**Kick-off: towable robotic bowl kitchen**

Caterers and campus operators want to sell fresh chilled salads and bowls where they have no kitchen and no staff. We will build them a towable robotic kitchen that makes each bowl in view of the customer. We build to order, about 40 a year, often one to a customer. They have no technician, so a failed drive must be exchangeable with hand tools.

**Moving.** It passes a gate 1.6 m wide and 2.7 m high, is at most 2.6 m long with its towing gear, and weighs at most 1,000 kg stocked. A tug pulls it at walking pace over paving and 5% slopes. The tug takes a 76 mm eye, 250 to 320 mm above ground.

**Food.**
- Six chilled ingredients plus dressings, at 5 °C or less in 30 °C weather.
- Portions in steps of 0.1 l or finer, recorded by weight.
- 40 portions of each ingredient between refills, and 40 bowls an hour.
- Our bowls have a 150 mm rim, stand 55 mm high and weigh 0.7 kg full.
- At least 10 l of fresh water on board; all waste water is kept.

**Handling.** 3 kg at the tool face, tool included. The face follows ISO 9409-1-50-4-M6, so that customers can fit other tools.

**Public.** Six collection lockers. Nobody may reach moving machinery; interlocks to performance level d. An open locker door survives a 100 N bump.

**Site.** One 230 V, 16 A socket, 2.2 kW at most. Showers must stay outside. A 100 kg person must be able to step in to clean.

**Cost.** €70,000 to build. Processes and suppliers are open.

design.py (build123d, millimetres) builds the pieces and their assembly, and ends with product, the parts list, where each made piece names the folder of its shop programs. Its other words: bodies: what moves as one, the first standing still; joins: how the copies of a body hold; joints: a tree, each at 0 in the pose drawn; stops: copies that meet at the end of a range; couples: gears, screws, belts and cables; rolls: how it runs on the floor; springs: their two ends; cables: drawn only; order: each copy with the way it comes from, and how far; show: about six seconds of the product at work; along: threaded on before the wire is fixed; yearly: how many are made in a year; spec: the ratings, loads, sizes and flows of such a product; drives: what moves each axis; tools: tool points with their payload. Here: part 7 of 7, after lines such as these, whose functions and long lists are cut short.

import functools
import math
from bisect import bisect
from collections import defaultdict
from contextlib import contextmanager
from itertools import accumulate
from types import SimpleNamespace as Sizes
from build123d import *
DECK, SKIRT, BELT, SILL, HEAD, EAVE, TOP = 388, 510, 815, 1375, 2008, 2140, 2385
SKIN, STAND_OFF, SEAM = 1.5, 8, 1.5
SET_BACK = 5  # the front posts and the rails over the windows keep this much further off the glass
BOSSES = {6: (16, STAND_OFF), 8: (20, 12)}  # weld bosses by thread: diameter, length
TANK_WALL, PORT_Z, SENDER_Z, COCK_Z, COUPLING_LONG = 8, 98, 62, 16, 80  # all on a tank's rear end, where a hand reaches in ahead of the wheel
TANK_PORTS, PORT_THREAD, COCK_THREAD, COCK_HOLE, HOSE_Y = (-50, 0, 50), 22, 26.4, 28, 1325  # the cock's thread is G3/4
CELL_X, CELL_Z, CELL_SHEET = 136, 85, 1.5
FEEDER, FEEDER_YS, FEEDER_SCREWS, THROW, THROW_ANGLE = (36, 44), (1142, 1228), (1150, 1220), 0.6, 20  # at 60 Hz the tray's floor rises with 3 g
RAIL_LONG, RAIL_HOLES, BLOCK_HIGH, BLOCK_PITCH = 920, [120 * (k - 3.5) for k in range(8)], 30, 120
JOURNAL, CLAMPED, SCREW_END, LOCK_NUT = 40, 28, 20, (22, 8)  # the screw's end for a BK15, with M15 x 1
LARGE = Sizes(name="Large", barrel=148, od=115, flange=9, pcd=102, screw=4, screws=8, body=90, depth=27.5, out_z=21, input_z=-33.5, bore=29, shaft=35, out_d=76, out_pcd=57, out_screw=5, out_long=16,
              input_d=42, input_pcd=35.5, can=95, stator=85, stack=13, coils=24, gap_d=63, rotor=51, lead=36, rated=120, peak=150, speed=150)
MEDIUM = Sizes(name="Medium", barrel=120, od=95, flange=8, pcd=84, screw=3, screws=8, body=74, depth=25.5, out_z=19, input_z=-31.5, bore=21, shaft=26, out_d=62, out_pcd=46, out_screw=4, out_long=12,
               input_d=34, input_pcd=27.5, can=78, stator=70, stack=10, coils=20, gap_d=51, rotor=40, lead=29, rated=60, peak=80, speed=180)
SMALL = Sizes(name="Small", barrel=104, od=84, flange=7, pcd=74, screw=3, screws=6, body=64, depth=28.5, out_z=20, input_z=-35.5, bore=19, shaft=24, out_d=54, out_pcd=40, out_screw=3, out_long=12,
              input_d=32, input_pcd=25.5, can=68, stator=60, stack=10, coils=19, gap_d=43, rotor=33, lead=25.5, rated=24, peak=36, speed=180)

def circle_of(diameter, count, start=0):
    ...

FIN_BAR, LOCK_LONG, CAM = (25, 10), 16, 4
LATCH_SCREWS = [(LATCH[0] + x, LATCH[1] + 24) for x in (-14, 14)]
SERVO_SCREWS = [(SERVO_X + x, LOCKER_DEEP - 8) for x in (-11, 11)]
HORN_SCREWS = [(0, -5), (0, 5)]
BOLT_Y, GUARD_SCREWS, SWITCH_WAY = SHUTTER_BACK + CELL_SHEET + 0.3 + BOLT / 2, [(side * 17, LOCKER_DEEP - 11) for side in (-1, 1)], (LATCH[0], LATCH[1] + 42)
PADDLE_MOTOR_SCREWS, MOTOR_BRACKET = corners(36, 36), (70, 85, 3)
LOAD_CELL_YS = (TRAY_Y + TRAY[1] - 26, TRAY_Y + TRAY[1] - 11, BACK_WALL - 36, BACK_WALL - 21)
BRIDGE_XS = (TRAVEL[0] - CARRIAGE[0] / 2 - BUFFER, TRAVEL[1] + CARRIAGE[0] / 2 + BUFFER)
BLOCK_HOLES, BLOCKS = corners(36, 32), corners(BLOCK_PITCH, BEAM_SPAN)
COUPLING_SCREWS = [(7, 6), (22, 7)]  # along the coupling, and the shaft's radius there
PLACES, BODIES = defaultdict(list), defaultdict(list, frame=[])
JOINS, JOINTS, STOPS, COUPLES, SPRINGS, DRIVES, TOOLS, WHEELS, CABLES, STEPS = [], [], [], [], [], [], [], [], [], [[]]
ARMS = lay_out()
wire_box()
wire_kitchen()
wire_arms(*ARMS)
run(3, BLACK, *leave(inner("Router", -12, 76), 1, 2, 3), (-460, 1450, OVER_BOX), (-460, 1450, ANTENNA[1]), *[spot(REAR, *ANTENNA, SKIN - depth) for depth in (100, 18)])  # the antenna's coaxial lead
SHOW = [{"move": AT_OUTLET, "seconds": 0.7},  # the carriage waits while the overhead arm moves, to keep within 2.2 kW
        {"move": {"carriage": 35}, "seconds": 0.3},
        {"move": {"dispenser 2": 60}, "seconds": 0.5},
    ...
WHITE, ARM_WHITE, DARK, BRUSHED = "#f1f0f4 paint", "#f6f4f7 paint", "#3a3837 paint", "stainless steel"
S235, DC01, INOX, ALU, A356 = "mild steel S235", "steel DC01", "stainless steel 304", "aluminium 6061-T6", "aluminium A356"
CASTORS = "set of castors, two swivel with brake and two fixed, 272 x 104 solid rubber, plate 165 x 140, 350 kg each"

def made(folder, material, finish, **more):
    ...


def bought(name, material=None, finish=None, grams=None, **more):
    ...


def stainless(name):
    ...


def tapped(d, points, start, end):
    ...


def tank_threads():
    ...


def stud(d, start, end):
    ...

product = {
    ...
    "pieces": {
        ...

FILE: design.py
        "Side kick strip": made("side_kick_strip", INOX, BRUSHED),
        "Tow eye": bought("forged weld-on towing eye, bore 76", "stainless steel 304", "stainless steel", 950),
        "Water tank": bought("polyethylene tank 17 l with a vented screw lid 140, three hose ports, a G3/4 outlet, two M6 inserts and a level sender 24 V with plug", "HDPE", "white plastic", 1320, threads=tank_threads()),
        "Waste coupling": bought("quick coupling with shut-off valves, M22 x 1, hose tail 16 with its clip", "POM", "white plastic", 40, threads=stud(PORT_THREAD, 0, -TANK_WALL)),
        "Drain cock": bought("quarter-turn drain cock G3/4, bore 20, with detent", "PP-GF30", "grey plastic", 55, threads=[{"male": True, "d": COCK_THREAD, "pitch": 1.814, "from": [0, 0, 0], "to": [0, -TANK_WALL, 0]}]),
        "Drain cock plug": bought("quarter-turn drain cock G3/4, bore 20, with detent", "PP-GF30", "red plastic", 15),
        "Swivel castor plate": bought(CASTORS, "zinc steel", "zinc steel", 1300),
        "Swivel castor fork": bought(CASTORS, "zinc steel", "zinc steel", 1900),
        "Swivel castor pedal": bought(CASTORS, "zinc steel", "zinc steel", 250),
        "Fixed castor fork": bought(CASTORS, "zinc steel", "zinc steel", 2300),
        "Castor rim": bought(CASTORS, "zinc steel", "zinc steel", 1300),
        "Castor tyre": bought(CASTORS, "rubber", "black rubber", 2900),
        "Deep post": made("deep_post", INOX, BRUSHED),
        "Corner post": made("corner_post", INOX, BRUSHED),
        "Door surround": made("door_surround", INOX, BRUSHED),
        "Deep tapped pad": made("deep_tapped_pad", INOX, BRUSHED),
        "Window rail": made("window_rail", INOX, BRUSHED),
        "Front post": made("front_post", INOX, BRUSHED),
        "Post rivet": bought("sealed blind rivet 3 x 6, dome, stainless", "stainless steel 304", "stainless steel", 0.4),
        "Post": made("post", INOX, BRUSHED),
        "Lining post": made("lining_post", INOX, BRUSHED),
        "Cross rail": made("cross_rail", INOX, BRUSHED),
        "Locker rail": made("locker_rail", INOX, BRUSHED),
        "Side rail A": made("side_rail_a", INOX, BRUSHED),
        "Side rail B": made("side_rail_b", INOX, BRUSHED),
        "Side rail C": made("side_rail_c", INOX, BRUSHED),
        "Foot bar": made("foot_bar", INOX, BRUSHED),
        "Tapped pad": made("tapped_pad", INOX, BRUSHED),
        "Floor pan": made("floor_pan", INOX, BRUSHED),
        "Worktop side": made("worktop_side", INOX, BRUSHED),
        "Foot lug": made("foot_lug", INOX, BRUSHED),
        "Foot sleeve": made("foot_sleeve", INOX, BRUSHED),
        "Floor rib": made("floor_rib", INOX, BRUSHED),
        "Machine floor": made("machine_floor", INOX, BRUSHED),
        "Worktop": made("worktop", INOX, BRUSHED),
        "Worktop rim": made("worktop_rim", INOX, BRUSHED),
        "Back wall": made("back_wall", INOX, BRUSHED),
        "Cheek": made("cheek", INOX, BRUSHED),
        "Lining packer": made("lining_packer", INOX, BRUSHED),
        "Lower lining": made("lower_lining", "aluminium 5052-H32", WHITE),
        "Upper lining": made("upper_lining", "aluminium 5052-H32", WHITE),
        "Right window lining": made("right_window_lining", "aluminium 5052-H32", WHITE),
        "Left window lining": made("left_window_lining", "aluminium 5052-H32", WHITE),
        "Front lining": made("front_lining", "aluminium 5052-H32", WHITE),
        "Lining strip": made("lining_strip", "aluminium 5052-H32", WHITE),
        "Ceiling": made("ceiling", INOX, BRUSHED),
        "Shelf": made("shelf", INOX, BRUSHED),
        "Electrical box": made("electrical_box", INOX, BRUSHED),
        "Shelf stile": made("shelf_stile", INOX, BRUSHED),
        "Magazine base": made("magazine_base", INOX, BRUSHED),
        "Magazine post": made("magazine_post", INOX, BRUSHED),
        "Bowl denester": bought("bowl denester for rims of 150, 24 V 10 W, with stack guide", "PA6-GF30", "white plastic", 1400),
        "Nozzle bracket": made("nozzle_bracket", INOX, BRUSHED),
        "Chain trough": made("chain_trough", INOX, BRUSHED),
        "Chain bracket": made("chain_bracket", S235, DARK),
        "Setting block": made("setting_block", "acrylic", "clear"),
        "Cold sleeve": bought("rubber wall sleeve 40 x 42", "rubber", "black rubber", 18),
        "Carriage sleeve": bought("rubber wall sleeve 40 x 20", "rubber", "black rubber", 10),
        "Tube grommet": bought("slit grommet for a bore of 11.5, inside 7", "rubber", "black rubber", 1),
        "Water coupling": bought("bulkhead quick coupling with shut-off valve, 10 mm hose", "POM", "white plastic", 25, threads=stud(22, 0, -10)),
        "Grip converter": bought("DC converter 48 V to 24 V 15 W, potted, with CAN passed through", "epoxy", "black plastic", 6),
        "Weld pad M6": made("weld_pad_m6", INOX, BRUSHED),
        "Weld pad M8": made("weld_pad_m8", INOX, BRUSHED),
        "Board bar": made("board_bar", INOX, BRUSHED),
        "Weld boss M6": bought("round weld nut M6, stainless", "stainless steel 304", "stainless steel", 11, threads=tapped(6, [(0, 0)], BOSSES[6][1], 0)),
        "Long weld boss M6": bought("round weld nut M6, 13 long, stainless", INOX, BRUSHED, 18, threads=tapped(6, [(0, 0)], STAND_OFF + SET_BACK, 0)),
        "Weld boss M8": bought("round weld nut M8, stainless", "stainless steel 304", "stainless steel", 25, threads=tapped(8, [(0, 0)], BOSSES[8][1], 0)),
        "Front skirt": made("front_skirt", DC01, WHITE),
        "Rear skirt": made("rear_skirt", DC01, WHITE),
        "Condenser duct": made("condenser_duct", DC01, WHITE),
        "Right skirt": made("right_skirt", DC01, WHITE),
        "Left skirt": made("left_skirt", DC01, WHITE),
        "Rear side skirt": made("rear_side_skirt", DC01, WHITE),
        "Locker fascia": made("locker_fascia", DC01, WHITE),
        "Light fascia": made("light_fascia", DC01, WHITE),
        "Right window panel": made("right_window_panel", DC01, WHITE),
        "Left window panel": made("left_window_panel", DC01, WHITE),
        "Door header": made("door_header", DC01, WHITE),
        "Left middle panel": made("left_middle_panel", DC01, WHITE),
        "Rear side panel": made("rear_side_panel", DC01, WHITE),
        "Box cover": made("box_cover", DC01, WHITE),
        "Cover gasket": bought("closed-cell EPDM foam tape 2, laid as a frame", "foam", "black", 25),
        "Door seam seal": bought("food-grade silicone sealant, the door's joint", "silicone", "light grey", 1),
        "Floor seal": bought("food-grade silicone sealant, the floor's joint", "silicone", "light grey", 35),
        "Corner seal": bought("clear glazing silicone, a joint of 4", "silicone", "clear", 30),
        "Ledge seal": bought("closed-cell silicone glazing gasket 8 x 6", "foam", "light grey", 6),
        "Glazing gasket": bought("closed-cell silicone glazing gasket 14 x 8", "foam", "light grey", 20),
        "Service door seal": bought("hollow door profile 20 high, sponge EPDM, 30 N a metre, laid as a frame", "foam", "light grey", 75),
        "Side door seal": bought("hollow door profile 12 high, sponge EPDM, 30 N a metre, laid as a frame", "foam", "grey", 65),
        "Fascia seal": bought("closed-cell EPDM foam strip 12, laid as an angle", "foam", "grey", 30),
        "Post seal": bought("closed-cell EPDM foam strip 14 x 12", "foam", "grey", 35),
        "Roof baffle": bought("closed-cell PE foam sheet 14, cut as a baffle", "foam", "grey", 40),
        "Seam seal": bought("EPDM T-profile 30 for a seam of 1.5", "rubber EPDM", "light grey rubber", 45),
        "Eave flashing": bought("EPDM flashing profile 36 x 4.5, corners vulcanised", "rubber EPDM", "light grey rubber", 690),
        "Box seal": bought("push-on edge seal with a hollow bulb 12, EPDM, corners vulcanised", "rubber EPDM", "black rubber", 260),
        "Filter fan": bought("filter fan IP54, 24 V 6 W, 55 m3/h, for a cut-out of 125", "PC-ABS V0", "light grey plastic", 450),
        "Outlet filter": bought("outlet filter IP54, for a cut-out of 125", "PC-ABS V0", "light grey plastic", 130),
        "Service door plate": made("service_door_plate", DC01, WHITE),
        "Cold door": made("cold_door", DC01, WHITE),
        "Side door leaf": made("side_door_leaf", DC01, WHITE),
        "Side door skirt": made("side_door_skirt", DC01, WHITE),
        "Rear panel": made("rear_panel", DC01, WHITE),
        "Front cap": made("front_cap", "aluminium 5052-H32", WHITE),
        "Rear cap": made("rear_cap", "aluminium 5052-H32", WHITE),
        "Roof rib": made("roof_rib", "aluminium 5052-H32", "aluminium"),
        "Seam strap": made("seam_strap", "aluminium 5052-H32", "aluminium"),

        "Roof tape": bought("structural glazing tape 14 x 1, roof length", "foam", "grey", 6),
        "Diffuser": made("diffuser", "acrylic", "#ffffff plastic"),
        "Hinge stile": made("hinge_stile", INOX, BRUSHED),
        "Door jamb": made("door_jamb", INOX, BRUSHED),
        "Hinge shim": made("hinge_shim", INOX, BRUSHED),
        "Service door pane": made("service_door_pane", "acrylic", "clear"),
        "Door hinge stile": made("door_hinge_stile", S235, WHITE),
        "Door latch stile": made("door_latch_stile", S235, WHITE),
        "Pull bar": made("pull_bar", S235, WHITE),
        "Pull fin": made("pull_fin", INOX, BRUSHED),
        "Latch plate": made("latch_plate", INOX, BRUSHED),
        "Front glass": bought("toughened glass 6 mm, front pane", "glass", "clear", 9850),
        "Front tape": bought("structural glazing tape 14 x 1, front length", "foam", "grey", 5),
        "Side glass": bought("toughened glass 6 mm, side pane", "glass", "clear", 4670),
        "Side tape": bought("structural glazing tape 14 x 1, laid round three sides of the side pane", "foam", "grey", 15),
        "Door glass": bought("toughened glass 6 mm, door pane", "glass", "clear", 4720),
        "Door tape": bought("structural glazing tape 14 x 1, laid as a frame round the door pane", "foam", "grey", 20),
        "Hinge fixed leaf": bought("surface hinge 38 x 36", "zinc", "black paint", 22),
        "Hinge moving leaf": bought("surface hinge 38 x 36", "zinc", "black paint", 16),
        "Lock barrel": bought("cam lock 19 with detent", "zinc", "chrome", 20, threads=stud(19, 0, -12)),
        "Lock plug": bought("cam lock 19 with detent", "zinc", "chrome", 14, threads=tapped(6, [(0, 0)], 0.1 - LOCK_LONG - CAM, 6 - LOCK_LONG)),
        "Lock cam": bought("cranked cam 43 x 20 x 4 with lead-in ramps, square 8", "zinc steel", "zinc steel", 38),
        "Side lock cam": bought("cranked cam 52 x 20 x 4 with lead-in ramps, square 8", "zinc steel", "zinc steel", 40),
        "Cold lock cam": bought("cranked cam 27 x 20 x 4 with lead-in ramps, square 8", "zinc steel", "zinc steel", 24),
        "Panel nut M19": bought("thin nut M19 x 1", "brass", "nickel", 4, threads=tapped(19, [(0, 0)], 0, -4)),
        "Panel nut M22": bought("thin nut M22 x 1", "brass", "nickel", 7, threads=tapped(22, [(0, 0)], 0, -4)),
        "Panel nut M45": bought("thin nut M45 x 1", "brass", "nickel", 20, threads=tapped(45, [(0, 0)], 0, -4)),
        "Earth lug": bought("ring terminal M6 for 2.5 mm2", "copper", "tin", 2),
        "Set screw M5x8, thread lock": bought("ISO4026 M5x8"),
        "Pull handle": bought("bow handle 96 mm, M4", "stainless steel 304", "stainless steel", 80, threads=tapped(4, [(0, -48), (0, 48)], 0, 10)),
        "Cold door core": bought("steel-faced PIR insulating panel 48 mm", "PIR sandwich panel", "white paint", 2900),
        "Cold door gasket": bought("hollow door gasket 18 x 12, EPDM", "rubber EPDM", "grey rubber", 350),
        "Locker left wall": made("locker_left_wall", DC01, WHITE),
        "Locker right wall": made("locker_right_wall", DC01, WHITE),
        "Locker floor": made("locker_floor", DC01, WHITE),
        "Locker roof": made("locker_roof", DC01, WHITE),
        "Locker door": made("locker_door", ALU, "black anodised"),
        "Locker mat": made("locker_mat", "acrylic", "white plastic"),
        "Locker pane": made("locker_pane", "acrylic", "clear"),
        "Shutter": made("shutter", "PC", "clear"),
        "Latch keeper": made("latch_keeper", "PA12", "white plastic"),
        "Door pull": made("door_pull", "PA12", "white plastic"),
        "Pivot plate": made("pivot_plate", INOX, BRUSHED),
        "Door shoe": made("door_shoe", INOX, BRUSHED),
        "Door arbor": made("door_arbor", INOX, BRUSHED),
        "Door stay": made("door_stay", INOX, BRUSHED),
        "Shutter carrier": made("shutter_carrier", INOX, BRUSHED),
        "Shutter stiffener": made("shutter_stiffener", INOX, BRUSHED),
        "Door spacer": bought("nylon spacer sleeve 4.2 x 8 x 2", "PA6", "black plastic", 0.1),
        "Pivot bush": bought("flanged plain bush 4 x 5.5 x 4, flange 9.5, plastic", "filled pa6 with solid lubricant", "dark grey plastic", 0.12),
        "Security screw, thread lock": bought("button screw M3x10 with a pin in its socket, stainless, black", INOX, "black steel", 0.6, threads=stud(3, 0, -10)),
        "Door closer": bought("torsion spring 1.4 x 9.4, 15 turns, with a cross tang, 1.65 N mm a degree, wound up by 75 degrees", "stainless spring steel 301", BRUSHED, 5),
        "Stop pin, thread lock": bought("stop pin 10 x 7 with a polyurethane sleeve, M4, stainless", INOX, "black rubber", 3.5, threads=stud(4, 0, -7)),
        "Arbor bush": bought("plain bush 6 x 8 x 8, plastic", "filled pa6 with solid lubricant", "dark grey plastic", 0.25),
        "Dowel 6x12": bought("ISO2338 6x12"),
        "Cartridge dowel": bought("ISO2338 3x16"),
        "Hub dowel": bought("ISO2338 4x12"),
        "Foot dowel": bought("ISO2338 4x16"),
        "Latch solenoid": bought("solenoid bolt 24 V 6 W, spring return, with door sensor, RS485 node, light output and sensor input", "zinc steel", "zinc steel", 120, threads=tapped(3, LATCH_SCREWS, 0, 7)),
        "Latch bolt": bought("solenoid bolt 24 V 6 W, spring return, with door sensor, RS485 node, light output and sensor input", "stainless steel 304", "stainless steel", 9),
        "Guard lock": bought("coded guard lock 24 V for AS-i Safety, PL d, locked by its spring and opened by its solenoid, bolt 8, holds 1000 N", "PA6-GF30", "light grey plastic", 150, threads=tapped(4, GUARD_SCREWS, 0, -9)),
        "Guard bolt": bought("coded guard lock 24 V for AS-i Safety, PL d, locked by its spring and opened by its solenoid, bolt 8, holds 1000 N", "stainless steel 304", "stainless steel", 12),
        "Locker switch": bought("coded safety switch for AS-i Safety, PL d, 6 mm range", "PBT-GF30", "white plastic", 20),
        "Safety tag": bought("coded tag for a safety switch, passive", "PBT-GF30", "white plastic", 1),
        "Shutter servo": bought("RS485 bus servo 24 V, 2 N m, with magnetic encoder", "PA6-GF30", "black plastic", 60, threads=tapped(3, SERVO_SCREWS, CELL_Z + CELL_SHEET, CELL_Z + CELL_SHEET + 7)),
        "Shutter servo horn": bought("RS485 bus servo 24 V, 2 N m, with magnetic encoder", "aluminium", "aluminium", 3, threads=tapped(3, HORN_SCREWS, 0, -4.8)),
        "Shoulder screw": bought("shoulder screw 4 x 2.6, M3", "stainless steel 304", "stainless steel", 1.2, threads=stud(3, -2.6, -9)),
        "Locker light": bought("LED light bar 24 V 2 W, 180 long", "PC", "#ffffff plastic", 18),
        "Fascia light": bought("LED light bar 24 V 12 W, 960 long", "PC", "#ffffff plastic", 96),
        "Work light": bought("LED light bar 24 V 12 W, 990 long", "PC", "#ffffff plastic", 99),
        "Bowl sensor": bought("reflex sensor 24 V", "ABS", "white plastic", 10),
        "Door switch": bought("coded safety switch 24 V, two channels, 10 mm range", "PBT-GF30", "white plastic", 40),
        "Switch actuator": bought("coded actuator for a door switch, passive", "PBT-GF30", "white plastic", 25),
        "Temperature probe": bought("NTC air probe 10 k", "PBT-GF30", "grey plastic", 10),
        "Bowl": bought("kraft salad bowl 150 x 55", "card", "#c89a78", 16, prop=True),
        "Bowl stack": bought("stack of 50 kraft salad bowls", "card", "#c89a78", 800, prop=True),
        "Grommet": bought("split grommet IP65 for a 28 hole, with a sealing insert", "TPE", "black rubber", 8),
        "Drain": bought("drain with a flat strainer 40 and a hose tail 16", "stainless steel 304", "stainless steel", 35),
        "Drain trap": bought("waterless trap with a silicone sleeve valve, push-on 16, hose tail 16", "PP", "white plastic", 30),
        "Floor gully": bought("weld-in floor gully 40 with strainer, waterless trap and a side tail 16", INOX, BRUSHED, 190),
        "Tundish": bought("tundish with an air gap of 30 and a waterless trap, hose tails 16", "PVC", "white plastic", 45),
        "Deck grommet": bought("split grommet IP65 for a 28 hole in 2 sheet, with a sealing insert", "TPE", "black rubber", 8),
        "Small grommet": bought("rubber grommet for a 14 hole in 1.5 sheet", "rubber", "black rubber", 1),
        "Hose grommet": bought("silicone grommet for an 8 hole in 2 sheet", "silicone", "light grey", 0.5),
        "Pedestal grommet": bought("rubber grommet for a 14 hole in a 4 wall", "rubber", "black rubber", 1),
        "Diffuser tape": bought("structural glazing tape 14 x 1, diffuser length", "foam", "grey", 5),
        "Cold shell": made("cold_shell", INOX, BRUSHED),
        "Cold liner": made("cold_liner", INOX, BRUSHED),
        "Cold side": made("cold_side", INOX, BRUSHED),
        "Liner side": made("liner_side", INOX, BRUSHED),
        "Liner roof": made("liner_roof", INOX, BRUSHED),
        "Outlet collar": made("outlet_collar", INOX, BRUSHED),
        "Outlet boot": made("outlet_boot", "silicone", "light grey rubber"),
        "Motor bracket": made("motor_bracket", INOX, BRUSHED),
        "Bottle holder": made("bottle_holder", INOX, BRUSHED),
        "Hopper side": made("hopper_side", INOX, BRUSHED),
        "Tray": made("tray", INOX, BRUSHED),
        "Tray peg": made("tray_peg", "stainless steel 430", BRUSHED),
        "Tray cradle": made("tray_cradle", "aluminium 5052-H32", "aluminium"),
        "Tray magnet": bought("MAGNET 20x3"),
        "Chute": made("chute", INOX, BRUSHED),
        "Floor insulation": bought("faced PIR insulating panel 40 mm, floor", "PIR sandwich panel", "light grey", 900),
        "Front insulation": bought("faced PIR insulating panel 40 mm, front", "PIR sandwich panel", "light grey", 1400),
        "Side insulation": bought("faced PIR insulating panel 40 mm, side", "PIR sandwich panel", "light grey", 480),
        "Roof insulation": bought("faced PIR insulating panel 40 mm, roof", "PIR sandwich panel", "light grey", 780),
        "Rear insulation": bought("faced PIR insulating panel 40 mm, rear", "PIR sandwich panel", "light grey", 2600),
        "Wall rail": made("wall_rail", INOX, BRUSHED),
        "Rail strip": made("rail_strip", INOX, BRUSHED),
        "Hatch": made("hatch", INOX, BRUSHED),
        "Hopper front": made("hopper_front", INOX, BRUSHED),
        "Hopper back": made("hopper_back", INOX, BRUSHED),
        "Scale rail": made("scale_rail", INOX, BRUSHED),
        "Paddle wheel": made("paddle_wheel", "silicone", "white rubber"),
        "Paddle spindle": made("paddle_spindle", "stainless steel 303", "stainless steel"),
        "Drive dog": made("drive_dog", "stainless steel 303", BRUSHED),
        "Spindle bush": bought("flanged plain bush 10 x 12 x 4, flange 18, food grade plastic", "POM", "white plastic", 0.4),
        "Locating pin": bought("hardened locating pin 4 m6 x 12 with a cone point, stainless", "stainless steel 420", BRUSHED, 1),
        "Cross pin": bought("hardened dowel pin 4 m6 x 28, stainless, ISO 8734", "stainless steel 420", BRUSHED, 2.7),
        "Thumb screw": bought("knurled thumb screw M6 x 6 to DIN 464, stainless", "stainless steel 304", "stainless steel", 27, threads=stud(6, 0, -6)),
        "Paddle motor": bought("sealed worm gear motor 24 V 20 W, 3 N m, hollow hexagon 12, with encoder and plugs", "zinc", "zinc steel", 560, threads=tapped(4, PADDLE_MOTOR_SCREWS, 0, -8)),
        "Paddle motor shaft": bought("sealed worm gear motor 24 V 20 W, 3 N m, hollow hexagon 12, with encoder and plugs", "stainless steel 304", "stainless steel", 48),
        "Load cell": bought("sealed single-point load cell 3 kg, with overload stop", "aluminium", "aluminium", 32, threads=tapped(4, [(0, y) for y in LOAD_CELL_YS[:2]], 17, 2) + tapped(4, [(0, y) for y in LOAD_CELL_YS[2:]], 0, 15)),
        "Feeder base": bought("sealed linear vibratory feeder 24 V 10 W, 60 Hz, throw 0.6 at 20 degrees on leaf springs, counterbalanced on rubber pads, for trays to 0.8 kg", INOX, "dark grey paint", 520),
        "Feeder top": bought("sealed linear vibratory feeder 24 V 10 W, 60 Hz, throw 0.6 at 20 degrees on leaf springs, counterbalanced on rubber pads, for trays to 0.8 kg", "aluminium", "aluminium", 90, threads=tapped(4, [(0, y) for y in FEEDER_SCREWS], 0, -10)),
        "Evaporator": bought("ceiling evaporator 380 W with two fans 230 V 20 W", "aluminium", "aluminium", 4800),
        "Condensing unit": bought("condensing unit R290, 230 V 205 W, 380 W of cooling, with fan", "mild steel S235", "black steel", 13500),
        "Water pump": bought("peristaltic pump 24 V 10 W", "PA6-GF30", "dark grey plastic", 380),
        "Dressing pump": bought("peristaltic pump 24 V 10 W, IP65, with a flip-top head", "PA6-GF30", "dark grey plastic", 380),
        "Dressing nozzle": bought("silicone duckbill nozzle 12 x 50 for a 5 hose", "silicone", "white rubber", 6),
        "Dressing bottle": bought("flat dressing bottle 0.8 l, with a cap for a dip hose", "HDPE", "white plastic", 70),
        "Camera": bought("dome camera, Ethernet, 24 V 3 W", "ABS", "light grey plastic", 220),
        "Axis beam": made("axis_beam", ALU, "aluminium"),
        "Beam shim": bought("laminated shim 8.5 x 24 x 3, peeled in steps of 0.05 to level the beams", "stainless steel 304", "stainless steel", 9),
        "Drip channel": made("drip_channel", INOX, BRUSHED),
        "Drive bridge": made("drive_bridge", ALU, "aluminium"),
        "Idle bridge": made("idle_bridge", ALU, "aluminium"),
        "Profile rail": bought("profile rail 20, 920 long, with two blocks, 17.8 kN", "bearing steel", "bright steel", 2030),
        "Rail block": bought("profile rail 20, 920 long, with two blocks, 17.8 kN", "bearing steel", "bright steel", 300, threads=tapped(5, BLOCK_HOLES, BLOCK_HIGH, BLOCK_HIGH - 6)),
        "Carriage plate": made("carriage_plate", S235, DARK),
        "Column": made("column", S235, DARK),
        "Nut block": made("nut_block", ALU, "aluminium"),
        "Motor plate": made("motor_plate", ALU, "aluminium"),
        "Ball screw": bought("ball screw and nut 20 x 20 with wipers, thread 930 long, ends for BK15 and BF15, 11.1 kN", "bearing steel", "bright steel", 2200, threads=stud(15, BRIDGE_XS[1] + CLAMPED - 3, BRIDGE_XS[1] + JOURNAL)),
        "Ball nut": bought("ball screw and nut 20 x 20 with wipers, thread 930 long, ends for BK15 and BF15, 11.1 kN", "bearing steel", "bright steel", 382),
        "Fixed bearing unit": bought("fixed bearing unit BK15, two angular contact bearings", "mild steel S235", "black steel", 550),
        "Fixed bearing rings": bought("fixed bearing unit BK15, two angular contact bearings", "bearing steel", "bright steel", 50),
        "Screw lock nut": bought("bearing lock nut M15 x 1, square 22, with its locking screw", "steel C45", "black steel", 18, threads=tapped(15, [(0, 0)], 0, LOCK_NUT[1])),
        "Floating bearing unit": bought("floating bearing unit BF15, one ball bearing", "mild steel S235", "black steel", 420),
        "Coupling": bought("bellows coupling 30, bores 12 and 14", "aluminium", "aluminium", 45, threads=[{"male": False, "d": 5, "pitch": 0.8, "from": [0, 15, z], "to": [0, r, z]} for z, r in COUPLING_SCREWS]),
        "Servo motor": bought("AC servo motor 230 V 400 W, 1.27 N m, with brake 1.3 N m and absolute encoder", "aluminium", "black paint", 1748),
        "Servo motor shaft": bought("AC servo motor 230 V 400 W, 1.27 N m, with brake 1.3 N m and absolute encoder", "steel C45", "bright steel", 52),
        "Rubber buffer": bought("rubber buffer 20 x 15, M6", "rubber", "black rubber", 12, threads=stud(6, 0, -10)),
        "Home switch, thread lock": bought("inductive home switch M8, 24 V, 4 mm range", "brass", "nickel", 15, threads=stud(8, 30, 0)),
        "DIN rail": bought("top-hat rail 35 x 7.5, 780 long", "zinc steel", "zinc steel", 260),
        "Residual-current breaker": bought("RCBO 230 V 16 A 30 mA", "PC-ABS V0", "light grey plastic", 220),
        "Supply 48 V": bought("rail power supply 230 V to 48 V 20 A", "PC-ABS V0", "light grey plastic", 2400),
        "Supply 24 V": bought("rail power supply 230 V to 24 V 20 A", "PC-ABS V0", "light grey plastic", 1500),
        "Safety relay": bought("configurable safety relay 24 V, PL e, twelve two-channel inputs, AS-i Safety master, monitored reset and contactor feedback", "PC-ABS V0", "light grey plastic", 450),
        "Contactor": bought("safety contactor, three poles of 32 A and a mirror contact, coil 24 V", "PC-ABS V0", "light grey plastic", 480),
        "Servo drive": bought("servo drive 230 V 400 W with safe torque off", "PC-ABS V0", "light grey plastic", 1000),
        "Battery backup": bought("DC UPS 24 V 1.2 Ah with protection", "PC-ABS V0", "light grey plastic", 1700),
        "Computer": bought("rail computer 24 V 25 W", "PC-ABS V0", "light grey plastic", 800),
        "Router": bought("LTE router and switch 24 V 6 W", "PC-ABS V0", "light grey plastic", 300),
        "Weighing module": bought("six-channel load cell amplifier 24 V", "PC-ABS V0", "light grey plastic", 200),
        "Motion controller": bought("I/O and bus servo controller 24 V", "PC-ABS V0", "light grey plastic", 280),
        "Cold controller": bought("refrigeration controller 230 V", "PC-ABS V0", "light grey plastic", 250),
        "Terminal row": bought("fused terminal blocks with earth, 32 A", "PC-ABS V0", "light grey plastic", 400),
        "Output board": made("output_board", "FR4", "green"),
        "Arm controller": bought("six-axis arm controller 48 V 10 A, logic 24 V, CAN, with brake chopper", "aluminium", "grey paint", 2600),
        "Stop button": bought("emergency stop button 22 mm, two channels", "PA6", "red plastic", 40, threads=stud(22, 0, -10)),
        "Reset button": bought("key-operated reset button 22 mm", "PA6", "blue plastic", 40, threads=stud(22, 0, -10)),
        "Inner stop button": bought("emergency stop button in a slim housing, two channels", "PA6", "red plastic", 110),
        "Antenna": bought("LTE puck antenna, passive, screw mount M22, with a coaxial lead and SMA plug", "ASA", "black plastic", 90, threads=stud(22, 0, -10)),
        "Isolator": bought("rotary isolator 230 V 20 A", "PA6", "red plastic", 90, threads=stud(22, 0, -10)),
        "Mains inlet": bought("CEE panel inlet 230 V 16 A", "PA6", "blue plastic", 120, threads=stud(45, 0, -10)),
        "Arm base": made("arm_base", A356, ARM_WHITE),
        "Arm socket": bought("keyed socket with its plug, two contacts of 15 A and four for signals", "PA6-GF30", "black plastic", 18),
        "Shoulder": made("shoulder", A356, ARM_WHITE),
        "Upper arm": made("upper_arm", A356, ARM_WHITE),
        "Elbow": made("elbow", A356, ARM_WHITE),
        "Forearm": made("forearm", A356, ARM_WHITE),
        "Wrist": made("wrist", A356, ARM_WHITE),
        "Large reducer housing": bought("high-torque strain wave reducer 25, 120 to 1, 140 N m lasting, 217 at peak, hollow, on its crossed roller bearing", "alloy steel", "grey steel", 1493),
        "Large reducer output": bought("high-torque strain wave reducer 25, 120 to 1, 140 N m lasting, 217 at peak, hollow, on its crossed roller bearing", "bearing steel", "bright steel", 420, threads=tapped(LARGE.out_screw, circle_of(LARGE.out_pcd, LARGE.screws), LARGE.out_z, LARGE.out_z - 12)),
        "Large wave generator": bought("high-torque strain wave reducer 25, 120 to 1, 140 N m lasting, 217 at peak, hollow, on its crossed roller bearing", "alloy steel", "bright steel", 135, threads=tapped(3, circle_of(LARGE.input_pcd, 3), LARGE.input_z, LARGE.input_z + 5)),
        "Large stator": bought("frameless torque motor 85 x 13, bore 51, 48 V, 1.4 N m", "electrical steel", "copper", 335),
        "Large rotor": bought("frameless torque motor 85 x 13, bore 51, 48 V, 1.4 N m", "magnet steel", "dark steel", 120),
        "Large motor can": made("large_motor_can", ALU, "aluminium"),
        "Large rotor shaft": made("large_rotor_shaft", "stainless steel 303", "bright steel"),
        "Large joint cap": made("large_joint_cap", "PA12", ARM_WHITE),
        "Large cap ring": bought("ORING 118x2.5"),
        "Large joint seal": bought("axial lip seal, silicone, 140 mm", "silicone", "light grey", 7),
        "Medium reducer housing": bought("high-torque strain wave reducer 20, 120 to 1, 64 N m lasting, 113 at peak, hollow, on its crossed roller bearing", "alloy steel", "grey steel", 976),
        "Medium reducer output": bought("high-torque strain wave reducer 20, 120 to 1, 64 N m lasting, 113 at peak, hollow, on its crossed roller bearing", "bearing steel", "bright steel", 276, threads=tapped(MEDIUM.out_screw, circle_of(MEDIUM.out_pcd, MEDIUM.screws), MEDIUM.out_z, MEDIUM.out_z - 8)),
        "Medium wave generator": bought("high-torque strain wave reducer 20, 120 to 1, 64 N m lasting, 113 at peak, hollow, on its crossed roller bearing", "alloy steel", "bright steel", 82, threads=tapped(3, circle_of(MEDIUM.input_pcd, 3), MEDIUM.input_z, MEDIUM.input_z + 5)),
        "Medium stator": bought("frameless torque motor 70 x 10, bore 40, 48 V, 0.75 N m", "electrical steel", "copper", 195),
        "Medium rotor": bought("frameless torque motor 70 x 10, bore 40, 48 V, 0.75 N m", "magnet steel", "dark steel", 72),
        "Medium motor can": made("medium_motor_can", ALU, "aluminium"),
        "Medium rotor shaft": made("medium_rotor_shaft", "stainless steel 303", "bright steel"),
        "Medium joint cap": made("medium_joint_cap", "PA12", ARM_WHITE),
        "Medium cap ring": bought("ORING 90x2.5"),
        "Medium joint seal": bought("axial lip seal, silicone, 112 mm", "silicone", "light grey", 6),
        "Small reducer housing": bought("high-torque strain wave reducer 17, 120 to 1, 51 N m lasting, 70 at peak, hollow, on its crossed roller bearing", "alloy steel", "grey steel", 715),
        "Small reducer output": bought("high-torque strain wave reducer 17, 120 to 1, 51 N m lasting, 70 at peak, hollow, on its crossed roller bearing", "bearing steel", "bright steel", 200, threads=tapped(SMALL.out_screw, circle_of(SMALL.out_pcd, SMALL.screws), SMALL.out_z, SMALL.out_z - 8)),
        "Small wave generator": bought("high-torque strain wave reducer 17, 120 to 1, 51 N m lasting, 70 at peak, hollow, on its crossed roller bearing", "alloy steel", "bright steel", 85, threads=tapped(3, circle_of(SMALL.input_pcd, 3), SMALL.input_z, SMALL.input_z + 5)),
        "Small stator": bought("frameless torque motor 60 x 10, bore 33, 48 V, 0.5 N m", "electrical steel", "copper", 140),
        "Small rotor": bought("frameless torque motor 60 x 10, bore 33, 48 V, 0.5 N m", "magnet steel", "dark steel", 54),
        "Small motor can": made("small_motor_can", ALU, "aluminium"),
        "Small rotor shaft": made("small_rotor_shaft", "stainless steel 303", "bright steel"),
        "Small joint cap": made("small_joint_cap", "PA12", ARM_WHITE),
        "Small cap ring": bought("ORING 74x2.5"),
        "Small joint seal": bought("axial lip seal, silicone, 96 mm", "silicone", "light grey", 5),
        "Tail bearing inner ring": bought("BEARING 6803"),
        "Tail bearing outer ring": bought("BEARING 6803"),
        "Brake body": bought("slim spring-applied brake 1 N m, 48 V 6 W, hub 17 H7 with two keys 4", "mild steel S235", "zinc steel", 150),
        "Brake disc": bought("slim spring-applied brake 1 N m, 48 V 6 W, hub 17 H7 with two keys 4", "steel C45", "black steel", 28),
        "Large brake body": bought("spring-applied brake 2 N m, 48 V 8 W, hub 17 H7 with two keys 4", "mild steel S235", "zinc steel", 220),
        "Large brake disc": bought("spring-applied brake 2 N m, 48 V 8 W, hub 17 H7 with two keys 4", "steel C45", "black steel", 36),
        "Motor encoder ring": bought("magnetic encoder ring 45, bore 17, one axial track of 32 pole pairs, poles 2 mm", "stainless steel 430", "black steel", 30),
        "Output encoder ring": bought("magnetic nonius ring 29, bore 13, axial tracks of 32 and 31 pole pairs, poles 1.28 mm, absolute 18 bit with the iC-MU", "stainless steel 430", "black steel", 9),
        "Cable tube": made("cable_tube", INOX, "stainless steel"),
        "Tube bush": bought("flanged plain bush 13 x 15 x 3, plastic", "filled pa6 with solid lubricant", "dark grey plastic", 0.3),
        "Driver board": made("driver_board", "FR4", "green"),
        "Standoff": bought("hexagon standoff M3 x 20, male and female", "stainless steel 303", "stainless steel", 3, threads=stud(3, 0, -8) + tapped(3, [(0, 0)], 20, 14)),
        "Tool flange": made("tool_flange", ALU, "aluminium"),
        "Gripper base": made("gripper_base", ALU, "aluminium"),
        "Gripper bumper": bought("O-ring 97 x 4, EPDM", "rubber EPDM", "black rubber", 5),
        "Gripper plate": made("gripper_plate", ALU, "aluminium"),
        "Grip motor": bought("flat gear motor 24 V 8 W, self-locking, 1.1 N m, with encoder and CAN driver", "aluminium", "black paint", 62),
        "Grip motor shaft": bought("flat gear motor 24 V 8 W, self-locking, 1.1 N m, with encoder and CAN driver", "steel C45", "bright steel", 5),
        "Pinion": made("pinion", "brass C360", "brass"),
        "Rack": made("rack", "stainless steel 303", "stainless steel"),
        "Rack guide": made("rack_guide", "acetal (POM)", "light grey plastic"),
        "Jaw": made("jaw", INOX, BRUSHED),
        "Jaw lip": made("jaw_lip", INOX, BRUSHED),
        "Cover screw": stainless("ISO4762 M3x12"),
        "Countersunk screw M3x16": stainless("ISO10642 M3x16"),
        "Countersunk screw M4x12, thread lock": stainless("ISO10642 M4x12"),
        "Nut M4": bought("ISO10511 M4"),
        "Nut M3": bought("ISO10511 M3"),
        "Tapping screw": bought("TAPPING 4.2x9.5"),
        "Panel screw": bought("large-head socket screw M6x8, head 18", "stainless steel 304", "stainless steel", 6, threads=stud(6, 0, -8)),
        "Cam screw, thread lock": bought("large-head socket screw M6x8, head 18", "stainless steel 304", "stainless steel", 6, threads=stud(6, 0, -8)),
        "Long panel screw": bought("large-head socket screw M6x10, head 18, black", "stainless steel 304", "black steel", 6.5, threads=stud(6, 0, -10)),
        "Button screw M8x25": stainless("ISO7380 M8x25"),
        "Cap screw M10x16": bought("ISO4762 M10x16"),
        "Cap screw M8x20": bought("ISO4762 M8x20"),
        "Cap screw M8x45": stainless("ISO4762 M8x45"),
        "Button screw M8x12, thread lock": stainless("ISO7380 M8x12"),
        "Button screw M6x8, thread lock": stainless("ISO7380 M6x8"),
        "Button screw M6x12": stainless("ISO7380 M6x12"),
        "Button screw M4x8, thread lock": stainless("ISO7380 M4x8"),
        "Button screw M4x12, thread lock": stainless("ISO7380 M4x12"),
        "Button screw M5x8": stainless("ISO7380 M5x8"),
        "Cap screw M8x60": bought("ISO4762 M8x60"),
        "Cap screw M5x20": bought("ISO4762 M5x20"),
        "Cap screw M6x70": bought("ISO4762 M6x70"),
        "Cap screw M6x45": bought("ISO4762 M6x45"),
        "Cap screw M6x25": bought("ISO4762 M6x25"),
        "Cap screw M3x20, thread lock": bought("ISO4762 M3x20"),
        "Cap screw M4x20": bought("ISO4762 M4x20"),
        "Cap screw M4x12": bought("ISO4762 M4x12"),
        "Cap screw M3x12": bought("ISO4762 M3x12"),
        "Cap screw M6x16": stainless("ISO4762 M6x16"),
        "Button screw M3x10": stainless("ISO7380 M3x10"),
        "Cap screw M4x16": stainless("ISO4762 M4x16"),
        "Cap screw M8x65": bought("ISO4762 M8x65"),
        "Cap screw M5x16": bought("ISO4762 M5x16"),
        "Button screw M3x6, thread lock": stainless("ISO7380 M3x6"),
        "Button screw M4x20": stainless("ISO7380 M4x20"),
    },
    "bodies": BODIES,
    "joins": JOINS,
    "joints": JOINTS,
    "stops": STOPS,
    "couples": COUPLES,
    "springs": SPRINGS,
    "drives": DRIVES,
    "tools": TOOLS,
    "rolls": {"along": [0, -1, 0], "wheels": WHEELS},
    # 230 V 16 A: inlet, isolator, RCBO, terminal row; it feeds both supplies, the servo drive (400 W), and by the cold controller the condensing unit (205 W) and evaporator fans.
    #   Earth runs from the inlet to the terminal row, and from there to a stud on the welded frame and one on the rear panel.
    # 48 V 20 A: Supply 48 V, the first pole of two contactors in series, two arm controllers (10 A each). From each a bus of 48 V and CAN runs by the base's socket through the hollow joints from driver board to driver board,
    #   and by a 24 V converter to the gripper, whose driver holds the far 120 ohm terminator. Each driver board feeds its motor (3 x 1.0, 13 A at peak) and its brake, and reads both encoder rings; it stores its count of turns at a stop.
    # 24 V 20 A, standing: Supply 24 V, battery backup, terminal row; it feeds computer, router, motion controller, the arm controllers' logic, safety relay, the two light bars and the filter fan. It moves nothing.
    # 24 V, switched: terminal row, the second pole of both contactors, the row's switched terminals, four output boards of six 2 A channels:
    #   1 to 6 paddle motors, 7 to 12 tray feeders (pulsed at 60 Hz), 13 to 18 lockers (latch, shutter servo, light and sensor), 19 to 21 pumps, 24 the denester.
    # The paddle motors' encoders, the tanks' level sensors and the lockers' RS485 bus go to the motion controller, load cells to the weighing module, the probe to the cold controller, the camera and the antenna to the router;
    #   the carriage's motor, brake, encoder and home switch go to the servo drive.
    # The safety relay reads three stop buttons, the switches of the service, side and cold doors, and by its safety bus each locker's guard lock and door switch.
    #   It opens a guard lock only while that locker's door is shut, and stops if a door stands open before an unlocked shutter. A latch lifts only behind a locked shutter, and stays up until the closer has shut the door.
    #   A stop drops both contactors and the servo drive's torque, and so every drive; the spring brakes hold, and the motion controller is told. Only the reset key starts again, with both contactors' mirror contacts shut.
    "cables": CABLES,
    "order": STEPS[0],
    "show": SHOW,
    "spec": {"size": [None, None, TOP], "grams": 721000, "volts": 230, "watts": 2200},
}
